We do picking and packing for warehouses, and we want robots to take over part of it. Before they can learn the job, somebody has to show them, for hours. So we need a two-armed wheeled robot with a lifting column and a leader rig on its back: the operator stands behind, moves the rig by hand, and the robot's arms copy him while its cameras record the view ahead, both hands and the floor in front. We'll build about 20 a year for our own crews.

Each hand must hold 1 kg with the arm stretched out level, at least 750 mm from shoulder to fingertip, and grip boxes up to 80 mm wide squarely. The elbow must be free to move while the hand stays put, as a person's does. The shoulders need at least 400 mm of lift. Our aisles are tight, so it has to drive sideways too, at 0.4 m/s or more. Floors are indoor, dry and level, with joints up to 5 mm high. With its arms hanging, keep it within 700 mm wide, 1,100 mm long and 1,750 mm tall, and under 60 kg. It runs on 24 V like the rest of our kit. Reckon with 150 W on average, for 3 hours.

People work right beside it. The operator and anyone at the robot's back each need a stop button, and it must halt within 150 mm. Nothing heavy may drop when the power goes, and the robot's arm joints mustn't nip fingers. We're a small machine workshop with two fitters, and we can't make moulds or press tools for this run. Whatever a crew has to reach on site must open with hand keys.

# The design

**What the work asks of it**

The hardest case for the arm is 1 kg at the fingertips with the arm level. For the base it is both loaded arms stretched forward, or swung right back, on a wheelbase that narrow aisles keep short. For the lift it is torso, arms, head and payload, about 22 kg or 216 N.

**A short base under a tall load**

Two driven wheels with castors cannot go sideways. Four steered wheels could, but need four more motors in a base under 500 mm wide. I take four 120 mm mecanum wheels, each on a bought 2.7 N m gear motor. Stopping 60 kg at 1 m/s² takes 60 × 1 × 0.06 / 4 = 0.9 N m a wheel.

With four rigid wheels, a 5 mm floor joint lifts one of them, and a mecanum base then loses its direction. So the rear pair hangs under a rocking beam. It tilts 1.17° before its buffers meet the deck, which allows 6 mm between the rear wheels, 294 mm apart.

The chassis is 7.94 mm steel plate, to keep weight low, with the batteries on it. I estimate that the centre of mass stays 80 mm inside the front axle with both loaded arms level, and 50 mm inside the rear one with them swung back. In normal driving the wheels therefore ramp at 0.4 m/s² at most, and keep to half speed while an arm is out. An emergency stop brakes harder, at up to 1 m/s². With the arms swung back that tips any centre of mass above 0.05 × 9.81 / 1 = 0.49 m, so from half speed the drivers must take the full 0.5 s.

**Lifting the shoulders**

The column has two stages of bent 3.04 mm aluminium, the upper inside the lower, on two size 12 rails with four carriages. I reckon with up to 70 N m from the loaded arms, on carriages 110 mm apart: 70 / 0.11 / 2 = 318 N each, against a rating of 3.72 kN.

A belt would let the torso fall when power goes. A 16 mm lead ball screw would also run back, so a self-locking worm gear motor drives it. It gives 2π × 1.6 × 0.85 / 0.016 = 534 N. With the motor at the foot, gearbox and bearing plate would take 61 mm of height under the screw and lie behind batteries and covers. I put it at the top: the screw hangs from the torso into a nut on a fixed tube. The stroke is 500 mm.

**Eight axes, and the weight each one carries**

Seven axes already free the elbow. I add an upright swing axis at the root, which turns the whole shoulder toward the other arm and whose servo lifts no weight.

All arm joints are driven by bought bus servos in graded sizes. The payload's share is its weight times its distance; the totals include my estimate of the limb's own weight.

- Shoulder pitch and roll: 9.81 × 0.855 = 8.4 N m, about 22 in all, of 22 N m continuous.
- Elbow: 9.81 × 0.495 = 4.9 N m, about 9.2 in all, of 12.
- Wrist pitch: 9.81 × 0.271 = 2.7 N m, about 3.9 in all, of 4.3.
- Wrist yaw: 9.81 × 0.2 = 2.0 N m, about 2.6 in all, of 3.2.

One large servo for every joint would simplify stock. But at the wrist it adds 0.41 kg × 9.81 × 0.584 = 2.3 N m to a shoulder that has nothing left.

Bearings of their own take the bending at the root: a crossed-roller ring at the swing, and at the pitch a four-point bearing rated at 85 N m, for about 25 N m. A spaced pair of thin bearings carries each twist joint. Links are 44.45 mm aluminium tubes, clamped on turned spigots.

Rigid covers would leave a gap at every joint, so one knitted sleeve covers each arm from torso to cuff. Hoops hold it clear of the twist joints.

**Hands that stay square**

Fingers on parallelogram links would stay parallel, but with 50 mm links and 40 mm of travel each the tips rise and fall by 50 − √(50² − 20²) = 4 mm. Mine slide on two rods, driven by one pinion and two racks. They open to 96 mm. The servo gives 1.4 / (2 × 0.012) = 58 N at each rack. I estimate that friction on the rods leaves about half of it at the fingertips; 1 kg at a friction of 0.3 needs 9.81 / (2 × 0.3) = 16 N.

**A rig that repeats the angles**

Each leader arm has the same eight axes and a trigger, built from the small servo that also serves neck and gripper. It copies angles, not distances: its upper and lower links are 107 and 117 mm against 360 and 224, so the operator steers by watching the robot's hand. The rig stands on 30 × 30 slotted profile, 645 mm behind the column's axis.

**Supply, stops and leads**

Two 11.1 V, 26 Ah packs in series hold 22.2 × 26 = 577 Wh. One stop button sits on the leader post, one on the metal rear panel. A safety relay acts without the computer: it cuts and shorts arms, neck and lift at once, ramps the wheels to rest within 0.5 s, then opens two contactors in series.

RS-485 and 24 V run down each arm in three daisy chains, with a loop at each joint. A sheet shroud keeps the arms' leads out of the column's path. A trunk cable hangs free behind the column and pays out with the lift.

**Twenty a year without moulds**

Brackets, column and rear panel are laser-cut and bent. Plates are laser-cut and drilled; hubs and spacers are turned; bearing blocks, bearing seats and a few thick pieces are milled. Base, torso and head shells are printed in PETG, in sections that the printer can hold: five for the white base cover, six for the black skirt. Gripper housings, fingers and handles are printed in ABS. Servos, motors, wheels, rails, screw, bearings, cameras, drivers and computer are bought.

**Building and opening it**

The column goes on the chassis first, then wheel units, batteries, deck, wiring, base covers and wheels. The shoulder plate follows, then each arm from the shoulder outward, neck, head, torso shells, sleeves and last the leader rig. For fuses, plugs and computer, four screws free the front hood of the base. Shoulder caps pull off their magnets, and the sleeves, sewn all round, slide up the arm once their tape in the cuff is peeled off.

**Check against the brief**

- 1 kg at full stretch: to be tested. The shoulder's continuous torque has no margin; its peak is 44 N m.
- Reach 750 mm: met, 870. Free elbow: met.
- 80 mm boxes, gripped squarely: met, 96 mm.
- Lift 400 mm: met, 494 between end switches. The hanging arms are longer than the lowered shoulders are high, so they must reach forward first.
- Sideways drive at 0.4 m/s: met with the arms in, 0.5. With an arm out it is missed, at 0.25. The short base calls for half speed only fore and aft. Before release the limit must rise to 0.4 for driving sideways, tested by emergency stops with a loaded arm out to that side.
- 5 mm joints: met with one wheel raised at a time, 6 mm at the rear. Missed where a slanting joint lifts a front wheel and the opposite rear one together, which needs 1.66° of tilt. The buffer posts must be 2 mm shorter: a gap of 4.19 mm, 107.5 mm from the pivot, gives 2.23°. The rear arches, 5 mm from the wheels, must then be cut higher, and the chassis cut back under the rear motors. Crossing sideways isn't shown: the wheels' cheeks clear the floor by just those 5 mm, less what the rollers give. Wheels with more room there must be found and tested.
- Size: met, about 624 × 950 × 1,572 mm with the lift right up.
- Under 60 kg: to be weighed. I carry 46 kg as nominal, but piece by piece I estimate nearer 53, and the arms' brakes, the stronger shoulder servos and the rear castor come on top.
- 24 V: not shown over the packs' whole range, 25.2 V full to 19.8 V empty, which the makers of relay, contactors and servos must confirm. 3 hours: met at 150 W, 577 / 150 = 3.8 h; the draw itself is to be tested.
- Views ahead and of the floor: met, with two eye cameras and one in the base. View of the hands: to be tested, as the opened fingertips lie about 36° off the hand camera's axis, which calls for a lens of over 72°.
- Two stop buttons: met for the operator. The rear panel's lies 256 mm up, under the strut, where ISO 13850 advises 0.6 to 1.7 m; it must move up beside the strut. Halt within 150 mm: 0.5 × 0.5 / 2 = 125 mm by calculation, which leaves 0.05 s for relay and drivers to react; to be tested with the arms out. The arms' own run-on must be worked out: at 90°/s their fingertips do 1.4 m/s.
- Nothing heavy drops: met for the lift, by its self-locking worm. The arm servos have no brakes, so a raised arm sinks slowly against its shorted motors; to be tested. Before release, shoulder pitch, roll, upper twist and elbow must get servos with brakes that close without power; the last two add load to a shoulder without margin, so its own new servos must give more than 22 N m continuous. Whether these still clear the column must be checked. The grippers may let a 1 kg box slip, and need such brakes too.
- No nipped fingers: to be tested. The sleeves cover the joints of the robot's arms, but cloth gives under a finger. Where it can be pushed into a joint that closes to under 25 mm (ISO 13854), a stiff guard must go beneath. The leader arms stay bare, and need guards by the same rule.
- No moulds or press tools, and hand keys on site: met. Twenty a year with two fitters: open until the hours for one robot are counted.

The weakest spot is the overhanging rig. It is no handhold: with the loaded arms swung back, about 50 N downward on it lifts the front wheels, and an operator who leans on a grip can reach that. So before release the base must get a castor behind the rear axle, under the post, and be tested with weights on the grips. The castor must hang just high enough that no floor joint makes it lift the rear wheels. It costs weight and some of the operator's foot room.

The model that follows has none of these changes yet.

design.py (build123d, millimetres) builds the pieces and their assembly, and ends with product, the parts list, where each made piece names the folder of its shop programs. Its other words: bodies: what moves as one, the first standing still; joins: how the copies of a body hold; joints: a tree, each at 0 in the pose drawn; stops: copies that meet at the end of a range; couples: gears, screws, belts and cables; rolls: how it runs on the floor; cables: drawn only; order: each copy with the way it comes from, and how far; show: about six seconds of the product at work; along: threaded on before the wire is fixed; slings: cloth or cord fast to two bodies; bends: pressed aside as the other moves; yearly: how many are made in a year; spec: the ratings, loads, sizes and flows of such a product; drives: what moves each axis; tools: tool points with their payload. Part 1 of 6:

FILE: design.py
"""A two-armed wheeled research robot with a lifting column, and the leader rig from which it is guided."""
import math
from bisect import bisect
from collections import defaultdict, namedtuple
from contextlib import contextmanager
from functools import cache

from build123d import *


SIDES = (1, -1)


# Patterns of holes
def corners(x, y):
    return [(x, y), (-x, y), (-x, -y), (x, -y)]


def mirrored(points):
    return [(side * x, *rest) for x, *rest in points for side in SIDES]


def shifted(points, *places):
    return [(x + dx, y + dy) for dx, dy in places for x, y in points]


def both_sides(edge):
    return [*edge, *[(-x, y) for x, y in edge[::-1]]]


def circle_of(diameter, count, first=45):
    angles = [math.radians(first + 360 * k / count) for k in range(count)]
    return [(diameter / 2 * math.cos(a), diameter / 2 * math.sin(a)) for a in angles]


# ---- Stock and fasteners
THIN, SHEET, GAUGE = 1.9, 3.04, 4.76  # sheet
QUARTER_INCH, PLATE, THICK_PLATE, HALF_INCH, THREE_QUARTER_INCH = 6.35, 7.94, 9.53, 12.7, 19.05  # plate
WALL, SEAM, LEAD_IN = 3, 0.6, 0.5  # printed covers, the gap between two of them, the chamfer of seats and spigots
SLIP, NIP = 0.01, 0.1  # taken off a journal that slides into a bearing; how far a ring stands out of its seat, so that it is clamped
PITCH = {2.5: 0.45, 3: 0.5, 4: 0.7, 5: 0.8, 6: 1, 8: 1.25}  # ISO 261, coarse
CLEAR = {2.5: 2.9, 3: 3.4, 4: 4.5, 5: 5.5, 6: 6.6, 8: 9}  # ISO 273, medium
CAP_HEAD = {2.5: (4.5, 2), 3: (5.5, 2.5), 4: (7, 3), 5: (8.5, 4), 6: (10, 5), 8: (13, 6)}  # ISO 4762: across, key
BUTTON_HEAD = {2.5: (4.7, 1.4, 1.5), 3: (5.7, 1.65, 2), 4: (7.6, 2.2, 2.5), 5: (9.5, 2.75, 3)}  # ISO 7380: across, high, key
COUNTERBORE = {2.5: 5, 3: 6.5, 4: 8, 6: 11}
INSERT_D, INSERT_L, INSERT_HOLE, BOSS_D = 4, 6, 8, 10  # M3 heat-set insert, the depth of its hole, its boss
CLINCH_NUTS = {4: (5.4, 7.9), 5: (6.4, 8.7)}  # the hole, and across the body
Ring = namedtuple("Ring", "bore outside width land")  # a bearing; land: the outside of its inner ring
BEARINGS = {"6902": Ring(15, 28, 7, 19.2), "6806": Ring(30, 42, 7, 33.8), "6201": Ring(12, 32, 10, 18.4),
            "F688": Ring(8, 16, 5, 10.6), "crossed": Ring(30, 55, 10, 39), "four-point": Ring(50.8, 63.5, 6.35, 55.5)}
IDLER_FLANGE, IDLER_SEAT = (18, 1.1), 16.02  # F688: its flange, and the bore that holds it with retaining compound

# ---- Bus servos, 24 V. Frame: z is the output's axis, the horn's face lies on z = 0, the tail points to -y
# Rated is what each holds for good: a third of its stall torque with spur gears, half of its peak with a brushless motor and cycloid gears (strong and large)
Servo = namedtuple("Servo", "name width nose tail high horn_d horn_t circle count screw rated peak grams")
SMALL = Servo("Small servo", 28, 13, 35, 34, 23, 2.5, 14, 4, 2.5, 1.4, 4.1, 85)
WRIST = Servo("Wrist servo", 34, 18, 38, 42, 26, 2.5, 18, 4, 2.5, 3.2, 9.6, 160)
MEDIUM = Servo("Medium servo", 40, 20, 46, 42, 33, 3, 22, 6, 3, 4.3, 13, 240)
STRONG = MEDIUM._replace(name="Strong servo", width=50, nose=25, rated=12, peak=24, grams=360)  # with the medium one's horn and holes
LARGE = Servo("Large servo", 54, 27, 27, 92, 40, 4, 30, 6, 4, 22, 44, 650)
WITH_IDLER, WITH_PILOT, HORN_PILOT = (SMALL, WRIST), (MEDIUM, STRONG), (16, 3)  # a disc opposite the horn; a centring bore in the horn, across (H7) and deep
FRONT_HOLES = {SMALL: mirrored([(10.5, -16), (10.5, -31)]), WRIST: [], **dict.fromkeys(WITH_PILOT, mirrored([(16, -20), (9, -41)])), LARGE: []}
SADDLE_HOLES = [(6, 0), (-6, 0)]  # in a small servo's flanks
LARGE_HOLE_X, LARGE_HOLE_ROWS = 18, (36, 12, -36)  # in a large servo's flanks, from their middle toward the horn
# Keyed sockets, long, wide and deep: 3 A and bus; a supply or motor to 8 A; XT30 2+2, for 15 A and bus; twelve-pole Mini-Fit, 13 A a pole
SOCKET, PORT, POWER_SOCKET, TRUNK_SOCKET = (9, 5, 4), (12, 7, 4), (16, 6, 4), (26, 12, 8)
# No plug of a supply fits these: stop lines, coils and switches; USB Type-C, for all that takes 5 V; Ethernet, 8P8C
SIGNAL_SOCKET, USB_SOCKET, LAN_SOCKET = (10, 4, 4), (8.34, 2.56, 6.2), (11.7, 6.6, 8)
SERVO_SOCKET, SOCKET_SPACING = {size: SOCKET if size in WITH_IDLER else POWER_SOCKET for size in FRONT_HOLES}, 7  # half the distance of a pair
SOCKET_Y = {SMALL: -25, WRIST: -22, **dict.fromkeys(WITH_PILOT, -31), LARGE: 0}
HORN_THREAD, IDLER_SCREW = 8, (8, 10, 13, 5.5)  # depth of tapped holes; ISO 7379: shoulder, its length, head, its height
# ---- Bent brackets of the small servos
FORK_LENGTH, SHORT_FORK_LENGTH, BRACKET_WIDTH, SADDLE_GAP, SADDLE_LAP = 36, 26, 24, 5, 6

# ---- Chassis and deck. The chassis is of steel, which keeps the weight low
CHASSIS_Z, DECK_Z, DECK_POST_D = 36, 145, 15.875  # their upper faces; the posts are 5/8 inch bar
CHASSIS_EDGE = [(164, -184), (179, -168), (179, 54), (116, 82), (116, 112), (71, 112), (71, 172), (40, 190)]
DECK_EDGE = [(185, -191), (228, -130), (222, -60), (173, 120), (140, 172), (90, 194)]
DECK_POSTS = mirrored([(100, -168), (100, 98)])
# ---- Wheels. A wheel unit's frame: z runs outward along the axle from the motor's face, y is up
WHEEL_D, WHEEL_WIDTH, ROLLERS, ROLLER_D, ROLLER_L = 120, 46, 11, 19, 42
# Both loaded arms held level leave the centre of mass 80 inside the front axle, and swung right back 50 inside the rear one. It runs on level floors,
# where the wheel drivers ramp at 0.4 m/s2 at most, and keep to half speed while an arm is out
AXLES = {"front": (232, -130), "rear": (170, 148)}  # the wheel's outer face, and y
WHEEL_BLOCK, WHEEL_GAP, HUB_LENGTH = (56, 48, 42), 7, 30
WHEEL_MOTOR, MOTOR_CIRCLE, MOTOR_BOSS, MOTOR_SHAFT = (42, 72), 35, (25, 2.5), (8, 20, 7)  # 42 mm gear motor; shaft: across, long, over its flat
AXLE_COLLAR, AXLE_END, AXLE_START, SET_SCREW_Z, KEY, KEY_Z = 19, 10, 3, 15, (3, 16, 1.8), 53  # key: DIN 6885 3 x 3, its length, its keyway's depth
WHEEL_BLOCK_FEET, MOTOR_LEAD_Z = corners(21, 12), -44
WHEEL_REACH = WHEEL_BLOCK[2] + WHEEL_GAP + WHEEL_WIDTH
# ---- The rear wheels hang under a beam that rocks, so that all four stay on the floor
ROCKER = (2 * (AXLES["rear"][0] - WHEEL_GAP - WHEEL_WIDTH), 57.15, THREE_QUARTER_INCH)
ROCKER_Z, ROCKER_STOP_X, ROCKER_STOP_POST = (WHEEL_D + WHEEL_BLOCK[1] + ROCKER[2]) / 2, 100, 20
ROCKER_PIN, ROCKER_BUSH = (10, 70, 16, 7, 13), (13, 12, 16, 1.5)  # ISO 7379: shoulder, its length, head, its height, thread; ISO 2795: outside, long, flange, its thickness
ROCKER_STAND, ROCKER_STAND_FEET = (44, 12), [(14, 0), (-14, 0)]  # wide, and the radius of its top
# ---- Supply and electronics
BATTERY, BATTERY_AT, STRAP_X, STRAP_FOOT, STRAP_WIDTH = (100, 108, 96), (121, -4), 102, 18, 30
STRAP_GROOVE, STRAP_AT = 1.5, mirrored([(STRAP_X, BATTERY_AT[1])])
COMPUTER, COMPUTER_AT, COMPUTER_FEET = (100, 112, 46), (-152, -62), corners(40, 45)
DRIVER, DRIVER_AT, DRIVER_FEET = (56, 76, 24), mirrored([(136, 75)]), corners(22, 30)
POWER_BOARD, POWER_BOARD_AT, POWER_BOARD_HOLES, STANDOFF = (90, 130, 1.6), (150, -70), corners(40, 60), 10
CONTACTOR, CONTACTOR_AT, CONTACTOR_FEET, CONTACTOR_STUD = (38, 62, 44), mirrored([(27, -135)]), [(0, 24), (0, -24)], (6, 10)
CONTACTOR_POLES, CONTACTOR_PORT_X = {"break": (8, -20), "common": (8, 0), "make": (8, 20)}, -9
SAFETY_RELAY, SAFETY_RELAY_AT, SAFETY_RELAY_LUGS = (94, 112, 22.5), (-25, 270), [(0, 62), (0, -62)]  # y and z on the column's right side
ANTENNA, ANTENNAS_AT = (9, 45), [(38.5, 44), (38.5, -44)]
DECK_WINDOWS = [((60, 80), COMPUTER_AT), ((60, 100), POWER_BOARD_AT), ((28, 50), *DRIVER_AT)]  # air rises through them under each unit
DECK_CABLE_HOLES, DECK_CABLE_D, GROMMET = mirrored([(84, -86), (78, -128), (44, 112)]), 25, (20, 30, 2, 26.5)  # grommet: bore, which passes an XT60 plug, flange, lip, barb
Port = namedtuple("Port", "socket end x z")  # on an end of a unit's case
COMPUTER_PORTS = {name: Port(socket, end, x, 23) for name, socket, end, x in (("supply", PORT, -1, 32), ("fisheye", USB_SOCKET, -1, 16), ("data", USB_SOCKET, 1, 32),
                                                                              ("network", LAN_SOCKET, 1, 16), ("halt", SIGNAL_SOCKET, 1, 0))}
DRIVER_PORTS = {"supply": Port(POWER_SOCKET, 1, 0, 12), "stop": Port(SIGNAL_SOCKET, -1, 0, 12),
                **{f"{axle} {side}": Port(PORT, end, -16 * side, 12) for axle, end in (("front", -1), ("rear", 1)) for side in SIDES}}
SAFETY_PORTS = {"supply": Port(PORT, 1, 32, 13),
                **{name: Port(SIGNAL_SOCKET, end, x, 13) for name, end, x in (("halt", 1, 16), ("right wheels", 1, 0), ("coil 1", 1, -16), ("coil 2", 1, -32),
                                                                              ("rear stop", -1, 32), ("leader stop", -1, 16), ("hub", -1, -16), ("left wheels", -1, -32))}}
# ---- Base covers. Rows: height, half width, front, back, fullness, taper toward the back
SKIRT_Z, SKIRT_TOP, BELL_Z, TAPER = 28, 144.5, 395, 0.24
SKIRT_ROWS = [(SKIRT_Z, 204, -201, 200, 4.2, TAPER), (42, 209, -207, 205, 4.2, TAPER), (90, 212, -209, 207, 4.2, TAPER), (SKIRT_TOP, 215, -210, 209, 4.2, TAPER)]
BELL_ROWS = [(DECK_Z, 217, -211, 210, 4.2, TAPER), (165, 220, -213, 212, 4.2, TAPER), (205, 213, -208, 207, 4.1, TAPER), (262, 190, -190, 193, 4, 0.23),
             (322, 158, -164, 173, 3.9, 0.2), (368, 127, -138, 153, 3.9, 0.15), (388, 106, -123, 141, 4, 0.12), (BELL_Z, 90, -112, 132, 4.2, 0.1)]
RECESS_ROWS = [(SKIRT_Z - 8, -192, 91), (DECK_Z, -198, 91), (196, -195, 82), (314, -120, 64), (BELL_Z + 5, -110, 62)]  # height, floor, half width of the floor
REAR_TOP = 116 + SHEET  # where the rear panel lies on the leader rig's foot
REAR_RECESS_ROWS = [(z, -y, 66) for z, y in ((SKIRT_Z - 8, 196), (DECK_Z, 200), (196, 200), (368, REAR_TOP), (BELL_Z + 5, REAR_TOP))]
RECESS_SPLAY, PANEL_MARGIN, BELL_SEAM_Y = 0.6, 3, 80  # the lean of its sides; from them to the panel's seam; the seam in the flank
ARCH_GAP, ARCH_FLARE, SKIRT_SEAM_Y, FOOT_HIGH = 5, {"front": -25, "rear": 45}, -4, 10  # an arch opens toward its corner, so that no knife edge is left there
# The white cover stands on pins. Its front panel and flanks are bonded into one hood, which lifts off once four screws are taken out from behind
BELL_FEET, COVER_PIN, COVER_PIN_FITS = [(168, -178), (181, 40), (152, 138), (108, 176)], (4, 12, 0.4), (3.98, 4.6)  # the pin's holes in deck and cover
HOOD_SCREWS, HOOD_TONGUE, HOOD_LIFT = mirrored([(150, 190), (105, 330)]), (12, 2.5), 130  # x and height; the tongue behind the front panel, wide and thick
SKIRT_FEET = {"Front skirt": [(70, -182), (-70, -182)], "Front arch": [(140, -178), (207, -30)], "Rear arch": [(190, 20), (92, 180)], "Rear skirt": [(48, 185), (-48, 185)]}
FISHEYE_Z, FISHEYE_BEZEL, FISHEYE_D, FISHEYE_HOLES = 258, (66, 6), 40, circle_of(52, 4)
# ---- Rear panel, of sheet metal. Places are x and height
STOP_AT, SWITCH_AT, JACK_AT, NETWORK_AT, BREAKER_AT = (0, 256), (36, 322), (36, 290), (40, 256), (-36, 296)
VENTS, PANEL_SCREWS, PANEL_BOLT = [(0, z) for z in (210, 218, 226)], mirrored([(54, 214), (54, 350)]), (0, 385)
NETWORK_SOCKET, RESET_BUTTON = ((20, 10), 22, 8), ((20, 2.5), 24, 0.5)
BREAKER, BREAKER_HANDLE, BREAKER_SCREWS = (19, 51, 42), (11, 24), [(0, 21), (0, -21)]
PANEL_BRACKET, PANEL_BRACKET_X, PANEL_BRACKET_SCREWS = (60, 30, 40), 18, (176, 172)  # wide, foot, high; y of the screws in the deck, z of those in the panel

# ---- Lifting column. Each stage is a bent rear channel, with a bent cover that laps inside it. Sizes: width, depth, corner
FIXED_COLUMN, MOVING_COLUMN, FIXED_TOP = (128, 172, 12), (116, 159, 11), 745
COLUMN_SEAM_Y, COLUMN_LAP, COLUMN_EAR = 23, 20, (66, 848)  # the fixed stage's sides rise behind the seam: their rear edge and their top
FIXED_SCREW_ZS, MOVING_SCREW_ZS = range(118, 839, 120), range(880, 1241, 60)
MOVING_TAB, MOVING_TAB_SCREWS = (2, 720), (10, range(580, 701, 60))  # inside the fixed stage the moving one's sides reach forward, so that a key gets at their screws: y and z
RAIL, RAIL_PITCH, RAIL_SEAT, RAIL_X = (670, 12, 8), 25, 3.5, 30  # miniature profile rail, size 12
CARRIAGE, CARRIAGE_HOLES, CARRIAGE_ZS = (45.4, 27, 13), corners(10, 10), (600, 710)  # long, wide, its top above the rail's seat
# The left rail is pushed against three dowels and screwed tight. The right one is only nipped until the moving channel is on the carriages; it is then tightened
# through two holes in that channel, screw by screw as the stage is run along
RAIL_DOWEL, RAIL_DOWEL_FIT, RAIL_DOWEL_PITCH, RAIL_ACCESS = (3, 5, 0.3), 2.98, 300, (6.5, (655, 738))  # ISO 2338: across, long, chamfer; the holes: across, and their heights
RAIL_Y = FIXED_COLUMN[1] / 2 - SHEET
MOVING_FRONT, MOVING_BACK = -MOVING_COLUMN[1] / 2, RAIL_Y - CARRIAGE[2]
LIFT_DOWN, LIFT_UP = 490, 10  # the stroke below and above the height as drawn
SHOULDER_PLATE_Z = 1272  # its upper face
FOOT_Z, BUFFER = CHASSIS_Z + THREE_QUARTER_INCH, (15, 15)  # the foot's upper face; the rubber buffers on it
MOVING_Z, MOVING_TOP = FOOT_Z + BUFFER[1] + LIFT_DOWN, SHOULDER_PLATE_Z - HALF_INCH
COLUMN_BOLTS, LUG_L, LUG_HOLES = mirrored([(42, -48), (42, 0), (42, 48)]), 24, [(7.5, 0), (-7.5, 0)]
FRONT_LUGS, REAR_LUGS = mirrored([(28.5, MOVING_FRONT + SHEET + HALF_INCH / 2)]), mirrored([(31.5, MOVING_BACK - SHEET - HALF_INCH / 2)])
COLUMN_PORTS = [*FRONT_LUGS, *REAR_LUGS]  # the shoulder plate's screws
FOOT_PLAY, FOOT_SCREW_X, FOOT_SCREW_YS = 0.2, 22, (-24, 60)
BRACE, BRACE_Y, BRACE_HOLES, BRACE_FEET = (56, 30, 50), -10, [(x, 40) for x in (-18, 0, 18)], [(85, 18), (85, -18)]  # wide, foot, high
# ---- Lift drive
SCREW_Y, SCREW_D, SCREW_LEAD, SCREW_LENGTH, SCREW_END = -38, 16, 16, 550, (12, 18, 10, 44)  # the end: journal and its length, drive end and its length
BALL_NUT, NUT_FLANGE, NUT_HOLES = (32, 28), (53, 10, 38), mirrored([(18.2, 10.5), (18.2, -10.5)])  # DIN 69051 flange nut, 16 x 16
WORM_BOX, WORM_MOTOR, WORM_HOLES = (56, 56, 42), (40, 72), corners(21, 21)
WORM_CENTRES, WORM_HOUSING_D = 22, 26  # from the output's axis to that of worm and motor; the housing round the worm
DRIVE_PLATE, DRIVE_POSTS, DRIVE_POST_L, RETAINER_D, RETAINER_HOLES = (94, 58), corners(41, 20), 60, 50, circle_of(41, 4, 0)
DRIVE_Z = MOVING_TOP - DRIVE_POST_L - THREE_QUARTER_INCH  # the drive plate's underside, and the screw's shoulder
NUT_Z = DRIVE_Z - SCREW_LENGTH + LIFT_UP + BALL_NUT[1]  # the seat of the nut's flange
CARRIER_D, CARRIER_HIGH, STOP_DISC_D = NUT_FLANGE[0], 32, 22
NUT_WINDOW = (44, 130, (SCREW_Y + 8, 660))  # in both sides of the moving cover, for greasing the nut: wide, high, y and z
END_SWITCH, END_SWITCH_HOLES, END_SWITCH_LEAD = ((-6, 22), 12, 8), [(8, 0), (17, 0)], 3  # from its face's middle, wide, thick; how far before its stop it senses the flag
FLAG, FLAG_GAP, FLAG_Z = (48, 5, 26), 1.6, NUT_Z + NUT_FLANGE[1]  # of steel: wide, its foot's end from the screw's axis, its drop; the switches' gap, 0.4 of their range
END_SWITCH_ZS = (FLAG_Z - FLAG[2] - LIFT_UP + END_SWITCH_LEAD, FLAG_Z + LIFT_DOWN - END_SWITCH_LEAD)

# ---- Arms. The pose as drawn, and each axis with its travel from the hanging arm (forward and outward count plus) and its speed
SWING_POSE, PITCH_POSE = 10, 2.5
ARM_AXES = {"swing": ((-20, 60), 90), "pitch": ((-60, 170), 90), "roll": ((-10, 120), 90), "upper twist": ((-90, 90), 120), "elbow": ((0, 135), 120),
            "forearm twist": ((-120, 120), 180), "wrist pitch": ((-90, 90), 180), "wrist yaw": ((-60, 60), 180)}
SWING_AT, SHOULDER_Z = (100, -24), 1223  # the swing axis; the height of the pitch and roll axes
PITCH_HORN, PITCH_PLATE_X, PITCH_PILOT = 77, 88, 2  # from the swing axis to the pitch servo's horn, and to the floor of the pitch plate's seat; that seat's depth
PITCH_BEARING, PITCH_SHOULDERS, PITCH_HOUSING = BEARINGS["four-point"], (54.5, 60.5), (72, 58)  # across the shoulders of both rings; the housing's ring, and the width of its lugs
PITCH_HOUSING_SCREWS = corners((LARGE.width + PLATE) / 2, 24)
ROLL_X = PITCH_PLATE_X - PITCH_PILOT + THICK_PLATE + LARGE.width / 2  # from the swing axis to the roll axis
SWING_BOLT_SEAT, SWING_CAP, SWING_CAP_HOLE = 5, 6, 4.8  # the depth of the swing plate's counterbores; the cap as faced; its holes, ISO 273 coarse, in which it floats
# At swing and twists the hub's spigot centres the servo, and its case is screwed tight last. A shim, picked from 0.1 to 0.5, closes the stack along the axis
HUB_PILOT, SHIM = (HORN_PILOT[0] - 0.03, 2.5), (30.1, 35, 0.3)
UPPER_ARM_L, FOREARM_L = 360, 224  # roll axis to elbow, elbow to wrist pitch
SWING_CAP_HOLES = [(x, s * y) for x, y in ((28, 17), (16, 28.5), (-24, 24)) for s in SIDES]
SWING_PLATE, SWING_HUB_NECK, SWING_RELIEF, PILOT = (PITCH_HOUSING[1], 20, PITCH_HORN - SHEET), 37, (47, 1), (12, 2)  # plate: wide, inboard, outboard; the RB3010's housing shoulder
# A link: the servo in whose fork it hangs, the servo that twists it, its length, the drop of its block, the block (x, y), the cheeks' screws, the height of their
# straight part and the width of their window, and the drop of the guard that keeps the sleeve out of the joint
Link = namedtuple("Link", "name hinge twist length drop xs ys fixings straight window guard")
UPPER_ARM = Link("Upper", LARGE, STRONG, UPPER_ARM_L, 87, (-26, 26), (-50, 50), (-19, 0, 19), 30, 16, 172)
FOREARM = Link("Forearm", STRONG, MEDIUM, FOREARM_L, 97, (-24, 24), (-37, 45), (-25, 30), 50, 26, 120)
TWIST_BLOCK, TWIST_BEARING, GUARD_POSTS = 15, BEARINGS["6806"], [(0, 31), (0, -31)]
WRIST_FORK, YAW_FORK = (33, 32), (43, 28)  # long and wide
TWIST_DEPTH, TWIST_BOSS = 28, 51  # the block is deeper in its middle, where a spaced pair of bearings takes the arm's bending: deep and wide
TUBE_D, TUBE_WALL, SPIGOT_D, SPIGOT_BORE, SPIGOT_L = 44.45, 1.6, 41.1, 35, 20
TUBE_SLIT, CLAMP_WALL, CLAMP_LUG, CLAMP_SLIT, CLAMP_SCREW_X = (1.588, 28), 2.5, (32.5, 16), 2, 28  # slit: wide, long; lug: its reach, across both
HUB_FLANGE, HUB_BORE, HUB_STANDOUT, TUBE_END_FLANGE = 2, 12, 1, 4
HUB_L = TWIST_DEPTH - MEDIUM.horn_t + HUB_STANDOUT + HUB_FLANGE  # from the twist servo's horn to the tube's end
# ---- Hand. Its frame lies on the housing's roof
WRIST_FLANGE, CUFF, CUFF_BORE, CUFF_WEB = (28, 12), (88, 82, 47, 32), 76, 2.5  # the cuff: wide, deep, high, corner
CUFF_HOLLOW, CUFF_SEAT = 20, 18  # how high its wall is thin; the bore's length that holds the sleeve
HOUSING, HOUSING_WALL, GUIDE_D, GUIDE_Y, GUIDE_Z = (176, 54, 28), 2.5, QUARTER_INCH, 9.5, -23
MODULE, PINION_TEETH, PINION_Z, RACK, RACK_Z, BACKLASH = 1, 24, (-6, -13), (94, 7.938), -5.6, 0.1
RACK_RIB = (14, -12.5, 0.3)  # behind each rack, opposite the pinion: long, its lower end, its play
HOUSING_SEAM_Z, HOUSING_SCREWS, HOUSING_BOSS = -19, [*corners(82, 24.4), *corners(36, 24.4)], 8
SLIDER, SLIDER_Z, FINGER_TRAVEL = (36, 40), (-15.5, -34), 48
FINGER_ROOT, FINGER_TIP, FINGER_L = (36, 40), (11, 22), 80
FINGER_SCREWS, RACK_SCREWS = [(-10, 0), (10, 0)], [(-10, 16.2), (10, 16.2)]
MARKER_SCREWS = mirrored([(5, -31)])  # in each slider's front, for a marker or a sensor: x and z; both faces are tapped, as one slider is turned round
HOOD, HAND_CAMERA, HOOD_NOTCH, PLUG_WAY = (34, 24, 38, -18), (16, 22), (9, 14), 15  # wide, deep, top, bottom; the camera's barrel; the notch, wide and high; a hole that a camera's plug passes
# ---- Sleeves, in the arm's plane from the point where swing and pitch axes meet. Rows: outer x and z, inner x and z, half depth, fullness
# A sleeve is one tube of four-way stretch knit, fast only at the torso and in the cuff, which slides over the guards. Its inner seam is 650 long, and with the arm
# rolled right up it spans 830. It is drawn in three lengths that follow the links
CLOTH, FOLD_DEPTH, FOLD_PITCH, GATHER_DEPTH, GATHERS = 0.5, 2.6, 70, 3, 6
GUARD, GUARD_SEAT, GUARD_LEG = (112, 16, 2.5), 6, 40  # across, high, wall; what its screws clamp; its legs' distance from the axis
GUARD_CLIP_R, GUARD_CLIPS = 49.5, ((45, 5), (222, 3), (234, 3))  # open eyes that hold the leads ahead of their twist loops: where each lies, and its lead
HELD_Z = (-UPPER_ARM.guard, -UPPER_ARM_L - FOREARM.guard, -668)  # where the guards and the cuff round the cloth


def round_rows(d, z, *steps):
    return [(ROLL_X + d / 2, z + step * GUARD[1] / 2, ROLL_X - d / 2, z + step * GUARD[1] / 2, d / 2, 2) for step in steps]


ON_GUARD = GUARD[0] + 2 * CLOTH
SLEEVE_ROWS = {
    "Shoulder": [(-12, 102, -12, -74, 60, 4), (18, 102, 18, -74, 60, 4), (38, 96, 26, -85, 60, 4), (66, 79, 36, -98, 61, 4), (112, 61, 48, -111, 63, 4), (153, 37, 57, -121, 66, 4),
                 (168, -20, 63, -131, 66, 4), (175, -100, 65, -144, 64, 3.6), *round_rows(ON_GUARD, HELD_Z[0], 1, 0)],
    "Elbow": [*round_rows(ON_GUARD, HELD_Z[0], 0, -1), (179, -240, 64, -240, 56, 2.5), (183, -340, 67, -335, 55, 2.4), (183, -425, 64, -430, 57, 2.5), *round_rows(ON_GUARD, HELD_Z[1], 1, 0)],
    "Wrist": [*round_rows(ON_GUARD, HELD_Z[1], 0, -1), (181, -540, 66, -545, 55, 2.3), (179, -580, 70, -588, 52, 2.4), (173, -630, 77, -632, 47, 2.2), *round_rows(CUFF_BORE, HELD_Z[2], 0.5, -2)]}

# ---- Torso. Rows: height, half width, front, back, fullness
TORSO_ROWS = [(1000, 84, -97, 100, 6.5), (1015, 88, -99, 102, 6.5), (1110, 96, -101, 105, 6), (1200, 104, -101, 108, 6), (1285, 106, -100, 107, 6),
              (1315, 104, -92, 99, 5.5), (1340, 97, -72, 80, 5), (1357, 86, -44, 53, 4.5), (1365, 66, -14, 24, 4)]
TORSO_SEAM_Y, BACK_CUT = -20, [(45, 990), (88, 1125), (88, 1185)]  # the line of y and z behind which the shell is open; its upright end leaves no knife edge
NOTCH, NOTCH_Z, NOTCH_BACK = 74, 1308, 62  # the neck's trough: wide, its floor, its rear end
NOTCH_MOUTH = ((-60, 0), (-104, 12))  # it widens and rounds toward the chest: y, and by how much
NOTCH_PORT = (5, -70, 1322)  # a hole in either wall beside the speakerphone: across, y and z
BACK_SEAMS, BACK_SEAM_GROOVE = (36, 1143), 0.8  # y of the seam over the shoulders, z of that under the arms; grooves in one print
TORSO_SCREWS = mirrored([(50, 1338), (85, 1090)])  # x and z
TORSO_SCREW_HOLE = 4  # wide, as the two prints shrink differently; the seam is set flush before the screws are tightened
WING_Y, SHOULDER_BACK = 10, 91  # the rear edges of the shoulder plate's wings and of its middle
SHOULDER_EDGE = [(54, -80), (58, -58), (122, -58), (134, -42), (134, -6), (122, WING_Y), (58, WING_Y), (53, SHOULDER_BACK)]
# A shroud hangs from that plate round the path of the fixed stage. It keeps the arms' leads out of that path, and holds the shell near its rim
SHROUD_X, SHROUD_Z, SHROUD_TAB = 73, 1030, (14, 4)  # its inner face; its lower edge; a tab's height, and its reach beyond its hole
SHROUD_TOP_SCREWS, SHROUD_FOOT_SCREWS = mirrored([(84, SHOULDER_PLATE_Z - SHROUD_TAB[0] / 2)]), mirrored([(81.5, SHROUD_Z + SHROUD_TAB[0] / 2)])  # x and z
# Its clips: size, the screw's y and z, and the way from there to the leads, from behind toward above. Three leads hang in a loop from the grip, and run freely through the eye
SHROUD_CLIPS, SHROUD_LOOP = {"grip": (8, 61, 1154, -35), "eye": (12, 42, 1150, 180), "shoulder": (6, 80, 1218, 210)}, (44.5, 1058, 16.5)  # the loop's bend: y, z and radius
BUNDLE = {"arm": (0, 1.55), "wrist": (1.5, -2.15), "camera": (-1.5, -2.15)}  # each lead's place in it: along the wall, and off it
BACK_Y, BACK_PLATE, BACK_SCREWS, CABLE_SLOT = 110, (120, 1250, 1332), [(40, 0), (-40, 0)], (64, 20, 1290)  # plate: wide, its fold, its top; slot: wide, high, z
APRON, APRON_LEAN, TRUNK_TAB, TRUNK_CLIP_AT = 106, 25, (28, 168), (-54, -160)  # the plate leans out below its fold, and ends in a tab (wide, long) for the trunk's clip
HUB, HUB_DROP, HUB_FEET = (112, 90, 46), 57, corners(48, 36)
HUB_PORTS = {**{name: Port(socket, -1, x, 27) for name, socket, x in (("trunk", TRUNK_SOCKET, -38), ("data", USB_SOCKET, -17), ("shoulder 1", POWER_SOCKET, 0),
                                                                      ("stop", SIGNAL_SOCKET, 18), ("shoulder -1", POWER_SOCKET, 43))},
             **{f"{name} {side}": Port(socket, -1, -side * x, 10) for name, socket, x in (("camera", USB_SOCKET, 8), ("wrist", SOCKET, 21), ("arm", POWER_SOCKET, 36)) for side in SIDES},
             **{name: Port(socket, 1, x, 23) for name, socket, x in (("neck", SOCKET, -40), ("lift", POWER_SOCKET, -25), ("eye 1", USB_SOCKET, -9), ("lamps", USB_SOCKET, 8),
                                                                     ("eye -1", USB_SOCKET, 24), ("speaker", USB_SOCKET, 40))},
             "lift stop": Port(SIGNAL_SOCKET, 1, 33, 33)}
LIFT_DRIVER, LIFT_DRIVER_Z, LIFT_DRIVER_FEET, LIFT_LEAD_AT = (84, 26, 20), 1318, [(34, 0), (-34, 0)], (4, 54)
LIFT_DRIVER_PORTS = {name: Port(socket, -1, x, 10) for name, socket, x in (("supply", POWER_SOCKET, -25), ("motor", PORT, -7), ("switch 1", SIGNAL_SOCKET, 7),
                                                                           ("switch 2", SIGNAL_SOCKET, 20), ("stop", SIGNAL_SOCKET, 33))}
SPEAKERPHONE, SPEAKERPHONE_Y, SPEAKERPHONE_FEET = (68, 56, 28), -54, [(22, 0), (-22, 0)]
SPEAKERPHONE_SEAM, SPEAKERPHONE_FLARE = 17, 8  # its tub widens at this angle up to a seam, under a rounded grille
# ---- Shoulder cap. Rows: x, front, back, bottom, top; then its edge as seen from the side, and from the front
CAP_ROWS = [(88, -108, 70, 1130, 1343), (110, -106, 65, 1135, 1339), (135, -104, 55, 1142, 1331), (162, -101, 40, 1150, 1319)]
CAP_SIDE, CAP_FRONT = [(-112, 1303), (-10, 1303), (18, 1285), (30, 1205), (80, 1205), (80, 1350), (-112, 1350)], [(60, 1195), (128, 1195), (140, 1275), (160, 1300), (160, 1360), (60, 1360)]
CAP_PLAN, CAP_CORNER = [(40, -116), (161, -96), (161, 120), (40, 120)], 28  # as seen from above, its front corner is rounded off
CAP_PEGS, PEG_D = [(8, 1330)], 8  # y and z
CAP_MAGNETS, MAGNET, MAGNET_X = [(56, 1240), (55, 1295)], (8, 3), 103.5  # a cap pulls off by hand: y and z of its magnets, their size, and where they meet the shell's
# ---- Neck and head. Head rows: y, half width, underside, top, fullness
PAN_Y, TILT_Y, EYE_Z, EYE_X, EYE_D = 15, -51, 1479, 70, 31
NECK_LEG, NECK_BASE = (24, 5), 8  # wide and thick
GAITER_ROWS = [(1322, 37, -22, 59, 5), (1350, 37, -22, 59, 5), (1376, 33, -30, 52, 3), (1400, 34, -46, 45, 3), (1424, 37, -70, 36, 5), (1448, 37, -82, 24, 5)]
HEAD_ROWS = [(-126, 90, 1446, 1513, 3.2), (-125, 98, 1435, 1524, 3.2), (-121, 106, 1424, 1534, 3.2), (-108, 115, 1416, 1542, 3.2), (-88, 119, 1413, 1545, 3.2), (-50, 117, 1418, 1546, 3.2),
             (0, 106, 1434, 1539, 3.1), (32, 88, 1451, 1527, 3), (49, 64, 1466, 1513, 2.8), (55, 36, 1479, 1501, 2.6)]
HEAD_SEAM_Y, NECK_SLOT_TOP, EYE_DEPTH, EYE_LENS = -85, 1472, 9, (17, 2)
CARRIER, FACE_SCREWS, HEAD_SCREWS = (176, 22, 31, 66), [(31, 21), (-31, 21)], [(44, 0), (-44, 0)]  # wide, below and above the eyes, its shelf
EYE_CAMERA, EYE_CAMERA_FEET = (32, 12, 14, 15), [(11, 11), (-11, -11)]  # board, its depth, lens, its length
LAMP, LAMP_AT, LAMP_SEAT = (34, 68, 28), (47, -46), 1534  # the lamps light in one colour
LAMP_BOARD, LAMP_BOARD_Y, LAMP_BOARD_HOLES, CLINCH_STANDOFF = (124, 44, 1.6), -48, corners(24, 16), (4.2, 8)

# ---- Leader rig, of 30 x 30 profile with 8 mm slots
PROFILE, PROFILE_CORE, PROFILE_THREAD, STUB_TOP, STRUT_LEAN, POST_Y, POST_TOP = 30, 6.8, 20, 450, 48, 645, 1345
STUB_Y, STUB_HOLES, STUB_WASHER = FIXED_COLUMN[1] / 2 + PROFILE / 2, [(0, 300), (0, 340)], 2  # the washers bridge the slot
STRUT_L = (POST_Y - STUB_Y) / math.sin(math.radians(STRUT_LEAN))
KNEE_Z = STUB_TOP + STRUT_L * math.cos(math.radians(STRUT_LEAN))
CHEEK_HOLES, CHEEK_REACH, CHEEK_WIDTH = (18, 42), 52, 28  # from the mitre along each profile
LEADER_SWING_X, LEADER_CAP, LEADER_CAP_SCREWS = 51, (124, 48, 9, 5), corners(12, 17)  # cap: long, wide, its underside above the bridge, thick
GRIP, TRIGGER, SPLITTER, SPLITTER_Z = (44, 36, 46), (42, 4), (32, 48, 16), POST_TOP - 115
SPLITTER_PORTS = {"feed": Port(PORT, -1, -SOCKET_SPACING, 8), **{f"arm {side}": Port(SOCKET, 1, -side * SOCKET_SPACING, 8) for side in SIDES}}
# The operator's stop box, behind the post. Its top slopes, so that a blow on the stop button aims at the middle of the wheelbase and cannot tip the robot
STATION, STATION_Z, STATION_SLOPE, STATION_LUGS, STATION_WAY = (40, 96, 72), 1135, 31, [(0, 76), (0, -56)], (8, 34)  # wide, high, deep; the lead's hole, x and from the post
STATION_STOP_AT, STATION_RESET_Y = 47, -24  # down the slope; on the back
LEAD_CLIPS = {"Leader strut": (130, STRUT_L / 2, STRUT_L - 130), "Leader post": (80,)}  # along each

# ---- Wiring. The connectors on the two boards, and the height of their mouths
TERMINALS = {"right battery": (-28, -53), "breaker": (-10, -54), "left battery": (8, -53), "brake": (-28, -38), "contactors": (8, -38), "charger": (34, -49), "main switch": (34, -6),
             "safety relay": (34, 8), "left wheels": (-35, 49), "right wheels": (-23, 49), "leader": (-11, 49), "trunk": (9, 49), "computer": (32, 49)}
BREAKER_PEG = (1.8, 5.6, 8.2)  # the hole for the peg of the breaker's Mega-Fit header: across, and from the header's middle
TERMINAL_HIGH, LAMP_TERMINAL, PLUG_OUT, PLUG_GRIP = 10, (0, 17), 1.5, 0.04
# Leads, by their supply cores: four of 2.5 mm2; one of 6; two of 1.5 (15 A); two of 0.75 (10 A); two of 0.5 (5 A), or shielded data; two of 0.25 (3 A)
TRUNK_D, BATTERY_LEAD_D, HEAVY_LEAD_D, POWER_LEAD_D, BUS_LEAD_D, THIN_LEAD_D, POLE_SPACING = 12, 5.5, 6, 5, 4, 3, 3.6
P_CLIP, TRUNK_CLIP_Z = (10, 1.2, 2.6, 4.4), 285  # nylon P-clip: wide, its band, both legs, its hole
TIE, TIE_HEAD, TIE_Z, TIED_LEADS = (3.6, 1.2), (4.6, 6.4, 6.2), 100, ((55, POWER_LEAD_D), (200, THIN_LEAD_D), (262, THIN_LEAD_D))  # above the elbow; where each lead lies round the tube
LEADER_LOOPS = (40, 34, None, 34, 48, 34, 38, 34)  # how far each lead stands off its joint of a leader arm; the roll's is curled


# ======== Features
X, Y, Z = Vector(1, 0, 0), Vector(0, 1, 0), Vector(0, 0, 1)
CUT, KEEP = Mode.SUBTRACT, Mode.INTERSECT
LOW = (Align.CENTER, Align.CENTER, Align.MIN)


def frame(origin, z, x=None):
    """A place at origin whose z and x point as given."""
    z = Vector(z)
    return Plane(origin, x_dir=x or (Y if abs(z.X) > 0.9 else X), z_dir=z).location


def rounds(d, z0, z1, at=((0, 0),), on=Location(), mode=Mode.ADD):
    """Round bosses, or holes, from z0 to z1 above the face "on"."""
    with Locations(*[on * Pos(x, y, min(z0, z1)) for x, y in at]):
        Cylinder(d / 2, abs(z1 - z0), align=LOW, mode=mode)


def holes(d, z0, z1, at=((0, 0),), on=Location()):
    rounds(d, z0, z1, at, on, CUT)


def tapped(d, depth, at=((0, 0),), on=Location()):
    """Blind tapped holes into the face "on", drilled three pitches deeper than the thread."""
    holes(d, 0, -depth, at, on)
    holes(d - PITCH[d], 0, -depth - 3 * PITCH[d], at, on)


def seat(d, depth, at=((0, 0),), on=Location()):
    """A bore with a lead-in, into the face "on"."""
    holes(d, 0, -depth, at, on)
    with Locations(*[on * Pos(x, y, -LEAD_IN) for x, y in at]):
        Cone(d / 2, d / 2 + LEAD_IN, LEAD_IN, align=LOW, mode=CUT)


def block(xs, ys, zs, mode=Mode.ADD, on=Location()):
    """A box between two values of x, of y and of z."""
    with Locations(on * Pos(*[sum(v) / 2 for v in (xs, ys, zs)])):
        Box(*[abs(v[1] - v[0]) for v in (xs, ys, zs)], mode=mode)


def span(width):
    return -width / 2, width / 2


def outline(points, radius=0, on=Plane.XY):
    """A sketch of a polygon with rounded corners."""
    turning = sum(a[0] * b[1] - b[0] * a[1] for a, b in zip(points, [*points[1:], points[0]]))
    with BuildSketch(on) as sketch:
        Polygon(*(points if turning > 0 else points[::-1]), align=None)
        if radius:
            fillet(sketch.vertices(), radius)
    return sketch.sketch


def octagon(width, depth, corner):
    x, y = width / 2, depth / 2
    return [(x, corner - y), (x, y - corner), (x - corner, y), (corner - x, y), (-x, y - corner), (-x, corner - y), (corner - x, -y), (x - corner, -y)]


def turned(points):
    """Revolves a half section of (diameter, z) about the z axis."""
    revolve(outline([(d / 2, z) for d, z in points], on=Plane.XZ), Axis.Z)


def folded(path, thickness, width, on=Plane.XZ):
    """Sheet folded along path, its middle line, with inside radii of one thickness; width is centred on the plane."""
    with BuildSketch(on) as section:
        with BuildLine():
            FilletPolyline(*path, radius=1.5 * thickness)
        trace(line_width=thickness)
    extrude(section.sketch, amount=width / 2, both=True)


# ======== Sculpted bodies
def quarter(n):
    """Control points of a quarter of an outline; n is 2 for an ellipse, 6 for nearly a square."""
    k = (32 * 2 ** (-1 / n) - 16) / 12.5
    return (1, 0), (1, k / 2), (1, k), (k, 1), (k / 2, 1), (0, 1)


def oval(centre, u, v, n, taper=0):
    """An outline with the half axes u and v, which narrows toward v by taper."""
    return Wire([Edge.make_bezier(*[centre + u * a * p * (1 - taper * b * q) + v * b * q for p, q in quarter(n)[::a * b]]) for a, b in corners(1, 1)])


def eased(rows, count):
    """Rows at even steps, on curves that pass through the given ones and never overshoot them."""
    steps = [math.dist(a[:4], b[:4]) for a, b in zip(rows, rows[1:])]
    rates = [[(v - u) / h for u, v in zip(a, b)] for a, b, h in zip(rows, rows[1:], steps)]
    slopes = [rates[0], *([2 * p * q / (p + q) if p * q > 0 else 0 for p, q in zip(a, b)] for a, b in zip(rates, rates[1:])), rates[-1]]
    starts, out = [sum(steps[:k]) for k in range(len(steps))], []
    for s in (i * sum(steps) / (count - 1) for i in range(count)):
        k = bisect(starts, s) - 1
        t, h = (s - starts[k]) / steps[k], steps[k]
        out.append([(1 + 2 * t) * (1 - t) ** 2 * a + t * (1 - t) ** 2 * h * p + t * t * (3 - 2 * t) * b + t * t * (t - 1) * h * q
                    for a, b, p, q in zip(rows[k], rows[k + 1], slopes[k], slopes[k + 1])])
    return out


def sculpted(rows, along=Z, other=Y):
    """A smooth solid through rows (place along, half width in x, from, to, fullness and, if any, taper)."""
    return Solid.make_loft([oval(along * h + other * (a + b) / 2, X * half, other * (b - a) / 2, *form) for h, half, a, b, *form in eased(rows, 22)])


def inside(rows, wall, open_start=False, open_end=False):
    """The rows of the room behind a wall: it stops a wall short of a closed end, and runs past an open one."""
    rows, out = eased(rows, 40), []
    first, last = rows[0][0] + wall * (not open_start), rows[-1][0] - wall * (not open_end)
    for before, row, after in zip([rows[0], *rows], rows, [*rows[1:], rows[-1]]):
        lean = [min(math.hypot(1, (after[i] - before[i]) / (after[0] - before[0])), 3) * wall for i in (1, 2, 3)]
        out.append([row[0], row[1] - lean[0], row[2] + lean[1], row[3] - lean[2], *row[4:]])
    kept = [r for r in out if first <= r[0] <= last]
    return [[first - open_start, *kept[0][1:]], *kept[2:-2:2], [last + open_end, *kept[-1][1:]]]


def cloth_line(section, inset=0):
    """Half way round a cloth tube. A section: centre, half axis to the seams, half axis to the crown, fullness, the phase and depth of its folds, the depth of its gathers."""
    centre, u, v, n, phase, depth, gather = section
    points = []
    for angle in (math.pi * k / 24 for k in range(25)):
        cos, sin = math.cos(angle), math.sin(angle)
        reach = (abs(cos) ** n + abs(sin) ** n) ** (-1 / n)
        fold = depth * math.sin(phase + 2.5 * cos) * (1 + sin) / 2 - gather * math.sin(GATHERS * angle) ** 2 - inset / reach
        points.append(centre + (u + u.normalized() * fold) * cos * reach + (v + v.normalized() * fold) * sin * reach)
    return Edge.make_spline(points, parameters=list(range(len(points))))


def hemmed(rows, count):
    """The rows of a cloth tube, which ends in a straight band on either side."""
    return [rows[0], *eased(rows[1:-1], count), rows[-1]]


def banded_loft(wires):
    return Solid.make_loft(wires[1:-1]).fuse(Solid.make_loft(wires[:2]), Solid.make_loft(wires[-2:]), glue=True)


def cloth_panel(sections):
    lines = [(cloth_line(section), cloth_line(section, CLOTH)) for section in sections]
    return banded_loft([Wire([outer, Edge.make_line(outer @ 1, inner @ 1), inner, Edge.make_line(inner @ 0, outer @ 0)]) for outer, inner in lines])


# ======== Standard parts
def socket(key, top, depth):
    with BuildSketch(Plane.XY.offset(top)) as hexagon:
        RegularPolygon(key / 2, 6, major_radius=False)
    extrude(hexagon.sketch, amount=-depth, mode=CUT)


@cache
def make_screw(standard, d, length):
    shank = [(0, -length), (0.76 * d, -length), (d, 0.12 * d - length)]
    with BuildPart() as screw:
        if standard == "ISO4762":
            head, key = CAP_HEAD[d]
            turned([*shank, (d, 0), (head, 0), (head, 0.9 * d), (head - 0.2 * d, d), (0, d)])
            socket(key, d, 0.55 * d)
        elif standard == "ISO7380":
            head, high, key = BUTTON_HEAD[d]
            turned([*shank, (d, 0), (head, 0), (head, 0.15 * high), (0.85 * head, 0.6 * high), (0.55 * head, high), (0, high)])
            socket(key, high, 0.65 * high)
        else:
            turned([*shank, (d, 0), (0, 0)])
            socket(d / 2, 0, d / 2)
    return screw.part


@cache
def make_ring(bore, outside, z0, z1):
    """A washer, an insert, a spacer or a bearing's ring."""
    with BuildPart() as ring:
        rounds(outside, z0, z1)
        holes(bore, z0, z1)
    return ring.part


def make_inner_ring(size):
    b = BEARINGS[size]
    return make_ring(b.bore, b.land, 0, b.width)


def make_outer_ring(size):
    """With its shields, which stand back from both faces."""
    b = BEARINGS[size]
    with BuildPart() as ring:
        rounds(b.outside, 0, b.width)
        if size == "F688":
            rounds(IDLER_FLANGE[0], b.width - IDLER_FLANGE[1], b.width)
        holes(b.land + 0.1, 0, b.width)
        for z in (0, b.width):
            holes((b.land + 2 * b.outside) / 3, z - 0.3, z + 0.3)
    return ring.part


@cache
def make_hexagon(key, bore, high):
    """A nut or a standoff."""
    with BuildPart() as nut:
        with BuildSketch():
            RegularPolygon(key / 2, 6, major_radius=False)
            Circle(bore / 2, mode=CUT)
        extrude(amount=high)
    return nut.part


# ======== Servos and their brackets
def across(size):
    """From the horn's face to the middle of the case."""
    return size.horn_t + size.high / 2


def horn_holes(size):
    return circle_of(size.circle, size.count, 45 if size.count == 4 else 0)


def flank(size, side):
    """The middle of a flank, beside the axis: x runs along the servo's length, y along its axis."""
    return frame((side * size.width / 2, 0, -across(size)), side * X, side * Y)

def case_holes(size):
    """The tapped holes of a case: diameter, depth, face and places."""
    front, back = Pos(0, 0, -size.horn_t), frame((0, 0, -size.horn_t - size.high), -Z)
    tail = frame((0, -size.tail, -across(size)), -Y)
    if size == LARGE:
        return [(6, 12, back, [(0, 0)]), *[(4, 9, flank(size, s), mirrored([(LARGE_HOLE_X, z) for z in LARGE_HOLE_ROWS])) for s in SIDES]]
    if size == WRIST:
        return [(size.screw, HORN_THREAD, tail, horn_holes(size))]
    own = [(2.5, 6, flank(size, s), SADDLE_HOLES) for s in SIDES] if size == SMALL else [(6, 12, back, [(0, 0)])]
    return [(size.screw, HORN_THREAD, front, FRONT_HOLES[size]), (size.screw, HORN_THREAD, tail, horn_holes(size)), *own]


def output_holes(size):
    faces = [Location(), frame((0, 0, -2 * across(size)), -Z)] if size in WITH_IDLER else [Location()]
    return [(size.screw, HORN_THREAD, face, horn_holes(size)) for face in faces]


def bus_socket(size, side, k):
    """One of the two sockets on a side of the case; z points out of it."""
    if size == LARGE:
        return frame((k * SOCKET_SPACING, side * size.nose, -across(size)), side * Y, Z)
    return frame((side * size.width / 2, SOCKET_Y[size], k * SOCKET_SPACING - across(size)), side * X, Y)


def keyed(size, on=Location(), mode=CUT, top=0):
    """A socket with its key, or the plug that fills it."""
    long, wide, deep = size
    if deep == USB_SOCKET[2]:  # Type-C goes in either way round
        with BuildSketch(Plane(on * Pos(0, 0, top))) as mouth:
            SlotOverall(long, wide)
        extrude(mouth.sketch, amount=-deep - top, mode=mode)
    else:
        block(span(long), span(wide), (top, -deep), mode, on)
        block((2, 4), (0, wide / 2 + 1), (top, -deep), mode, on)


def make_servo_case(size):
    front, back = -size.horn_t, -size.horn_t - size.high
    with BuildPart() as case:
        block(span(size.width), (-size.tail, size.nose), (back, front))
        chamfer(case.edges().filter_by(Axis.Z).filter_by(lambda e: e.center().Y > 0 or size == LARGE), size.width / 9)
        holes(size.horn_d + 0.2, front, -HORN_THREAD - 1.1)
        if size in WITH_IDLER:
            holes(size.horn_d + 0.2, back, back - size.horn_t + HORN_THREAD + 1.1)
            holes(6.2, front, back)
        for d, depth, face, at in case_holes(size):
            holes(d, 0, -depth, at, face)
        for side, k in corners(1, 1):
            keyed(SERVO_SOCKET[size], bus_socket(size, side, k))
    return case.part


def make_servo_output(size):
    """The horn; the shaft of a small or a wrist servo runs through to an idler disc."""
    with BuildPart() as output:
        rounds(size.horn_d, 0, -HORN_THREAD - 1)
        if size in WITH_IDLER:
            rounds(6, 0, -2 * across(size))
            rounds(size.horn_d, HORN_THREAD + 1 - 2 * across(size), -2 * across(size))
        if size in WITH_PILOT:
            seat(*HORN_PILOT)
        for d, depth, face, at in output_holes(size):
            holes(d, 0, -depth, at, face)
    return output.part


def make_idler_screw():
    d, length, head, high = IDLER_SCREW
    with BuildPart() as screw:
        turned([(0, -10), (5, -10), (6, -9.5), (6, 0), (d - 0.02, 0), (d - 0.02, length), (head, length), (head, length + high), (0, length + high)])
        socket(4, length + high, 3)
    return screw.part


SADDLE_DEPTH = 2 * across(SMALL) + SADDLE_GAP + THIN  # from the horn's face to the saddle's foot
SADDLE_PATH = both_sides([((SMALL.width + THIN) / 2, z) for z in (SADDLE_LAP - across(SMALL), THIN / 2 - SADDLE_DEPTH)])


def fork_path(size, length, thickness):
    return both_sides([(across(size) + thickness / 2, z) for z in (0, thickness / 2 - length)])


def make_fork(length, size=SMALL, width=BRACKET_WIDTH):
    """Hinges on a servo's horn and idler disc about x; its base takes the next servo's tail or horn, or the wrist flange."""
    side = frame((0, 0, 0), X)
    with BuildPart() as fork:
        folded(fork_path(size, length, THIN), THIN, width)
        for s in SIDES:
            rounds(width, s * across(size), s * (across(size) + THIN), on=side)
        holes(CLEAR[2.5], -size.high, size.high, horn_holes(size), side)
        holes(CLEAR[2.5], -length, THIN - length, horn_holes(SMALL))
    return fork.part


def make_saddle():
    """Holds a small servo by its flanks, in the servo's frame."""
    with BuildPart() as saddle:
        folded(SADDLE_PATH, THIN, BRACKET_WIDTH)
        fillet(saddle.edges().filter_by(Axis.X).group_by(Axis.Z)[-1], 3)
        for side in SIDES:
            holes(CLEAR[2.5], 0, THIN, SADDLE_HOLES, flank(SMALL, side))
        holes(CLEAR[2.5], -SADDLE_DEPTH, THIN - SADDLE_DEPTH, horn_holes(SMALL))
    return saddle.part


# ======== Base
def wheel_frame(axle, side):
    x, y = AXLES[axle]
    return frame((side * (x - WHEEL_REACH), y, WHEEL_D / 2), side * X, side * Y)


def unit_frame(axle, side):
    """A rear unit is turned over, so that its block hangs under the rocker."""
    return wheel_frame(axle, side) * Rot(0, 0, 180 * (axle == "rear"))


def motor_frame(axle, side):
    """A front motor's lead leaves upward, a rear one's forward."""
    return wheel_frame(axle, side) * Rot(0, 0, 90 * side * (axle == "rear"))


WHEEL_BLOCK_SOLE = frame((0, -WHEEL_BLOCK[1] / 2, WHEEL_BLOCK[2] / 2), -Y)
STRAP_HOLES = [(0, s * (BATTERY[1] / 2 + THIN + STRAP_FOOT - 7)) for s in SIDES]


def all_feet(feet):
    return sorted({(side * x, y) for points in feet.values() for x, y in points for side in SIDES})


def block_screws(axle):
    return [tuple((unit_frame(axle, side) * WHEEL_BLOCK_SOLE * Pos(*p)).position)[:2] for side in SIDES for p in WHEEL_BLOCK_FEET]


ROCKER_PIN_Y = AXLES["rear"][1] - ROCKER_PIN[1] / 2 - THICK_PLATE / 2  # under its head, which lies on the front stand
ROCKER_STAND_YS = (ROCKER_PIN_Y, ROCKER_PIN_Y + ROCKER_PIN[1])  # their front faces
ROCKER_STAND_SCREWS = shifted(ROCKER_STAND_FEET, *[(0, y + THICK_PLATE / 2) for y in ROCKER_STAND_YS])
BRACE_SCREWS, PANEL_BRACKET_FEET = mirrored(shifted(BRACE_FEET, (0, BRACE_Y))), mirrored([(PANEL_BRACKET_X, PANEL_BRACKET_SCREWS[0])])
DECK_UNIT_FEET = [*shifted(COMPUTER_FEET, COMPUTER_AT), *shifted(DRIVER_FEET, *DRIVER_AT), *shifted(CONTACTOR_FEET, *CONTACTOR_AT)]


def column_opening(z, depth, gap):
    """Cuts the way for the fixed column, and for the heads of its screws, down from z."""
    width, length, corner = FIXED_COLUMN
    extrude(outline(octagon(width + 2 * gap, length + 2 * gap, corner), on=Plane.XY.offset(z)), amount=-depth, mode=CUT)
    block(span(width + 4 * SHEET), (COLUMN_SEAM_Y - 2, length / 2 + 2), (z, z - depth), CUT)


def make_chassis():
    with BuildPart() as plate:
        extrude(outline(both_sides(CHASSIS_EDGE), 5), amount=-PLATE)
        for d, at in ((CLEAR[8], COLUMN_BOLTS), (CLEAR[6], DECK_POSTS), (CLEAR[5], [*block_screws("front"), *ROCKER_STAND_SCREWS]), (4, shifted(STRAP_HOLES, *STRAP_AT))):
            holes(d, 0, -PLATE, at)
        holes(30, 0, -PLATE, [(0, -135), (0, 150)])  # air inlets
    return plate.part


def make_rocker():
    length, width, thick = ROCKER
    with BuildPart() as beam:
        block(span(length), span(width), span(thick))
        for side in SIDES:
            seat(ROCKER_BUSH[0], width / 2, on=frame((0, side * width / 2, 0), side * Y))
        holes(CLEAR[5], *span(thick), shifted(block_screws("rear"), (0, -AXLES["rear"][1])))
        tapped(4, 8, mirrored([(ROCKER_STOP_X, 0)]), Pos(0, 0, thick / 2))
    return beam.part


def make_rocker_stand(bore):
    """About the rocker's axis. The front one guides the pin, and the rear one takes its thread."""
    (width, radius), high = ROCKER_STAND, ROCKER_Z - CHASSIS_Z
    with BuildPart() as stand:
        with BuildSketch():
            add(outline(both_sides([(width / 2, -high), (width / 2, 16 - high), (radius, 0)])))
            Circle(radius)
        extrude(amount=THICK_PLATE)
        holes(bore, 0, THICK_PLATE)
        tapped(5, 10, ROCKER_STAND_FEET, frame((0, -high, THICK_PLATE / 2), -Y))
    return stand.part


def make_rocker_pin():
    d, length, head, high, thread = ROCKER_PIN
    with BuildPart() as screw:
        turned([(0, -thread), (7, -thread), (8, 0.5 - thread), (8, 0), (d - 0.03, 0), (d - 0.03, length), (head, length), (head, length + high), (0, length + high)])
        socket(5, length + high, 4)
    return screw.part


def make_rocker_bush():
    outside, length, flange, thick = ROCKER_BUSH
    with BuildPart() as bush:
        turned([(ROCKER_PIN[0], thick - length), (outside + 0.03, thick - length), (outside + 0.03, 0), (flange, 0), (flange, thick), (ROCKER_PIN[0], thick)])
    return bush.part


def make_deck():
    with BuildPart() as plate:
        extrude(outline(both_sides(DECK_EDGE), 20), amount=-GAUGE)
        column_opening(0, GAUGE, 0.5)
        for size, *at in DECK_WINDOWS:
            with BuildSketch() as windows:
                with Locations(*at):
                    RectangleRounded(*size, 8)
            extrude(windows.sketch, amount=-GAUGE, mode=CUT)
        for d, at in ((CLEAR[6], DECK_POSTS), (CLEAR[8], [(0, STUB_Y)]), (DECK_CABLE_D, DECK_CABLE_HOLES), (4, [*BRACE_SCREWS, *PANEL_BRACKET_FEET]),
                      (CLEAR[3], [*all_feet(SKIRT_FEET), *DECK_UNIT_FEET]), (3, shifted(POWER_BOARD_HOLES, POWER_BOARD_AT)), (COVER_PIN_FITS[0], mirrored(BELL_FEET))):
            holes(d, 0, -GAUGE, at)
    return plate.part


def make_dowel(d, length, lead_in):
    with BuildPart() as pin:
        rounds(d, 0, length)
        chamfer(pin.edges().filter_by(GeomType.CIRCLE), lead_in)
    return pin.part


def make_deck_post():
    length = DECK_Z - GAUGE - CHASSIS_Z
    with BuildPart() as post:
        rounds(DECK_POST_D, 0, length)
        chamfer(post.edges().filter_by(GeomType.CIRCLE), LEAD_IN)
        tapped(6, 14, on=Pos(0, 0, length))
        tapped(6, 14, on=frame((0, 0, 0), -Z))
    return post.part


def make_wheel_block():
    width, high, length = WHEEL_BLOCK
    ring = BEARINGS["6902"]
    with BuildPart() as housing:
        extrude(outline(corners(width / 2, high / 2), 3), amount=length)
        holes(MOTOR_BOSS[0] + 0.1, 0, length)
        seat(ring.outside, length - AXLE_START, on=Pos(0, 0, length))  # a bearing lies at each end of it
        holes(CLEAR[4], 0, length, circle_of(MOTOR_CIRCLE, 4))
        tapped(5, 12, WHEEL_BLOCK_FEET, WHEEL_BLOCK_SOLE)
        holes(6.5, 0, high / 2, on=frame((0, 0, SET_SCREW_Z), Y))  # for the set screw's key
    return housing.part


def make_bearing_cap():
    with BuildPart() as cap:
        extrude(outline(corners(20, 20), 7), amount=THIN)
        holes(MOTOR_BOSS[0], 0, THIN)
        holes(CLEAR[4], 0, THIN, circle_of(MOTOR_CIRCLE, 4))
    return cap.part


def make_axle():
    ring, c = BEARINGS["6902"], LEAD_IN
    collar, shoulder, step, end = AXLE_START + ring.width, WHEEL_BLOCK[2] - ring.width, WHEEL_BLOCK[2] - 0.2, WHEEL_BLOCK[2] + HUB_LENGTH - 0.5
    journal, stub = ring.bore - SLIP, AXLE_END - 0.02
    with BuildPart() as axle:
        turned([(0, AXLE_START), (journal - 2 * c, AXLE_START), (journal, AXLE_START + c), (journal, collar), (AXLE_COLLAR, collar), (AXLE_COLLAR, shoulder),
                (journal, shoulder), (journal, step - c), (journal - 2 * c, step), (stub, step), (stub, end - c), (stub - 2 * c, end), (0, end)])
        seat(MOTOR_SHAFT[0], MOTOR_SHAFT[1] - AXLE_START + 3, on=frame((0, 0, AXLE_START), -Z))
        tapped(4, 9, on=Pos(0, 0, end))
        holes(4, 0, AXLE_COLLAR, on=frame((0, 0, SET_SCREW_Z), Y))
        with BuildSketch(Plane.XZ.offset(KEY[2] - AXLE_END / 2)):
            with Locations((0, KEY_Z)):
                SlotOverall(KEY[1], KEY[0], rotation=90)
        extrude(amount=-KEY[0], mode=CUT)
    return axle.part
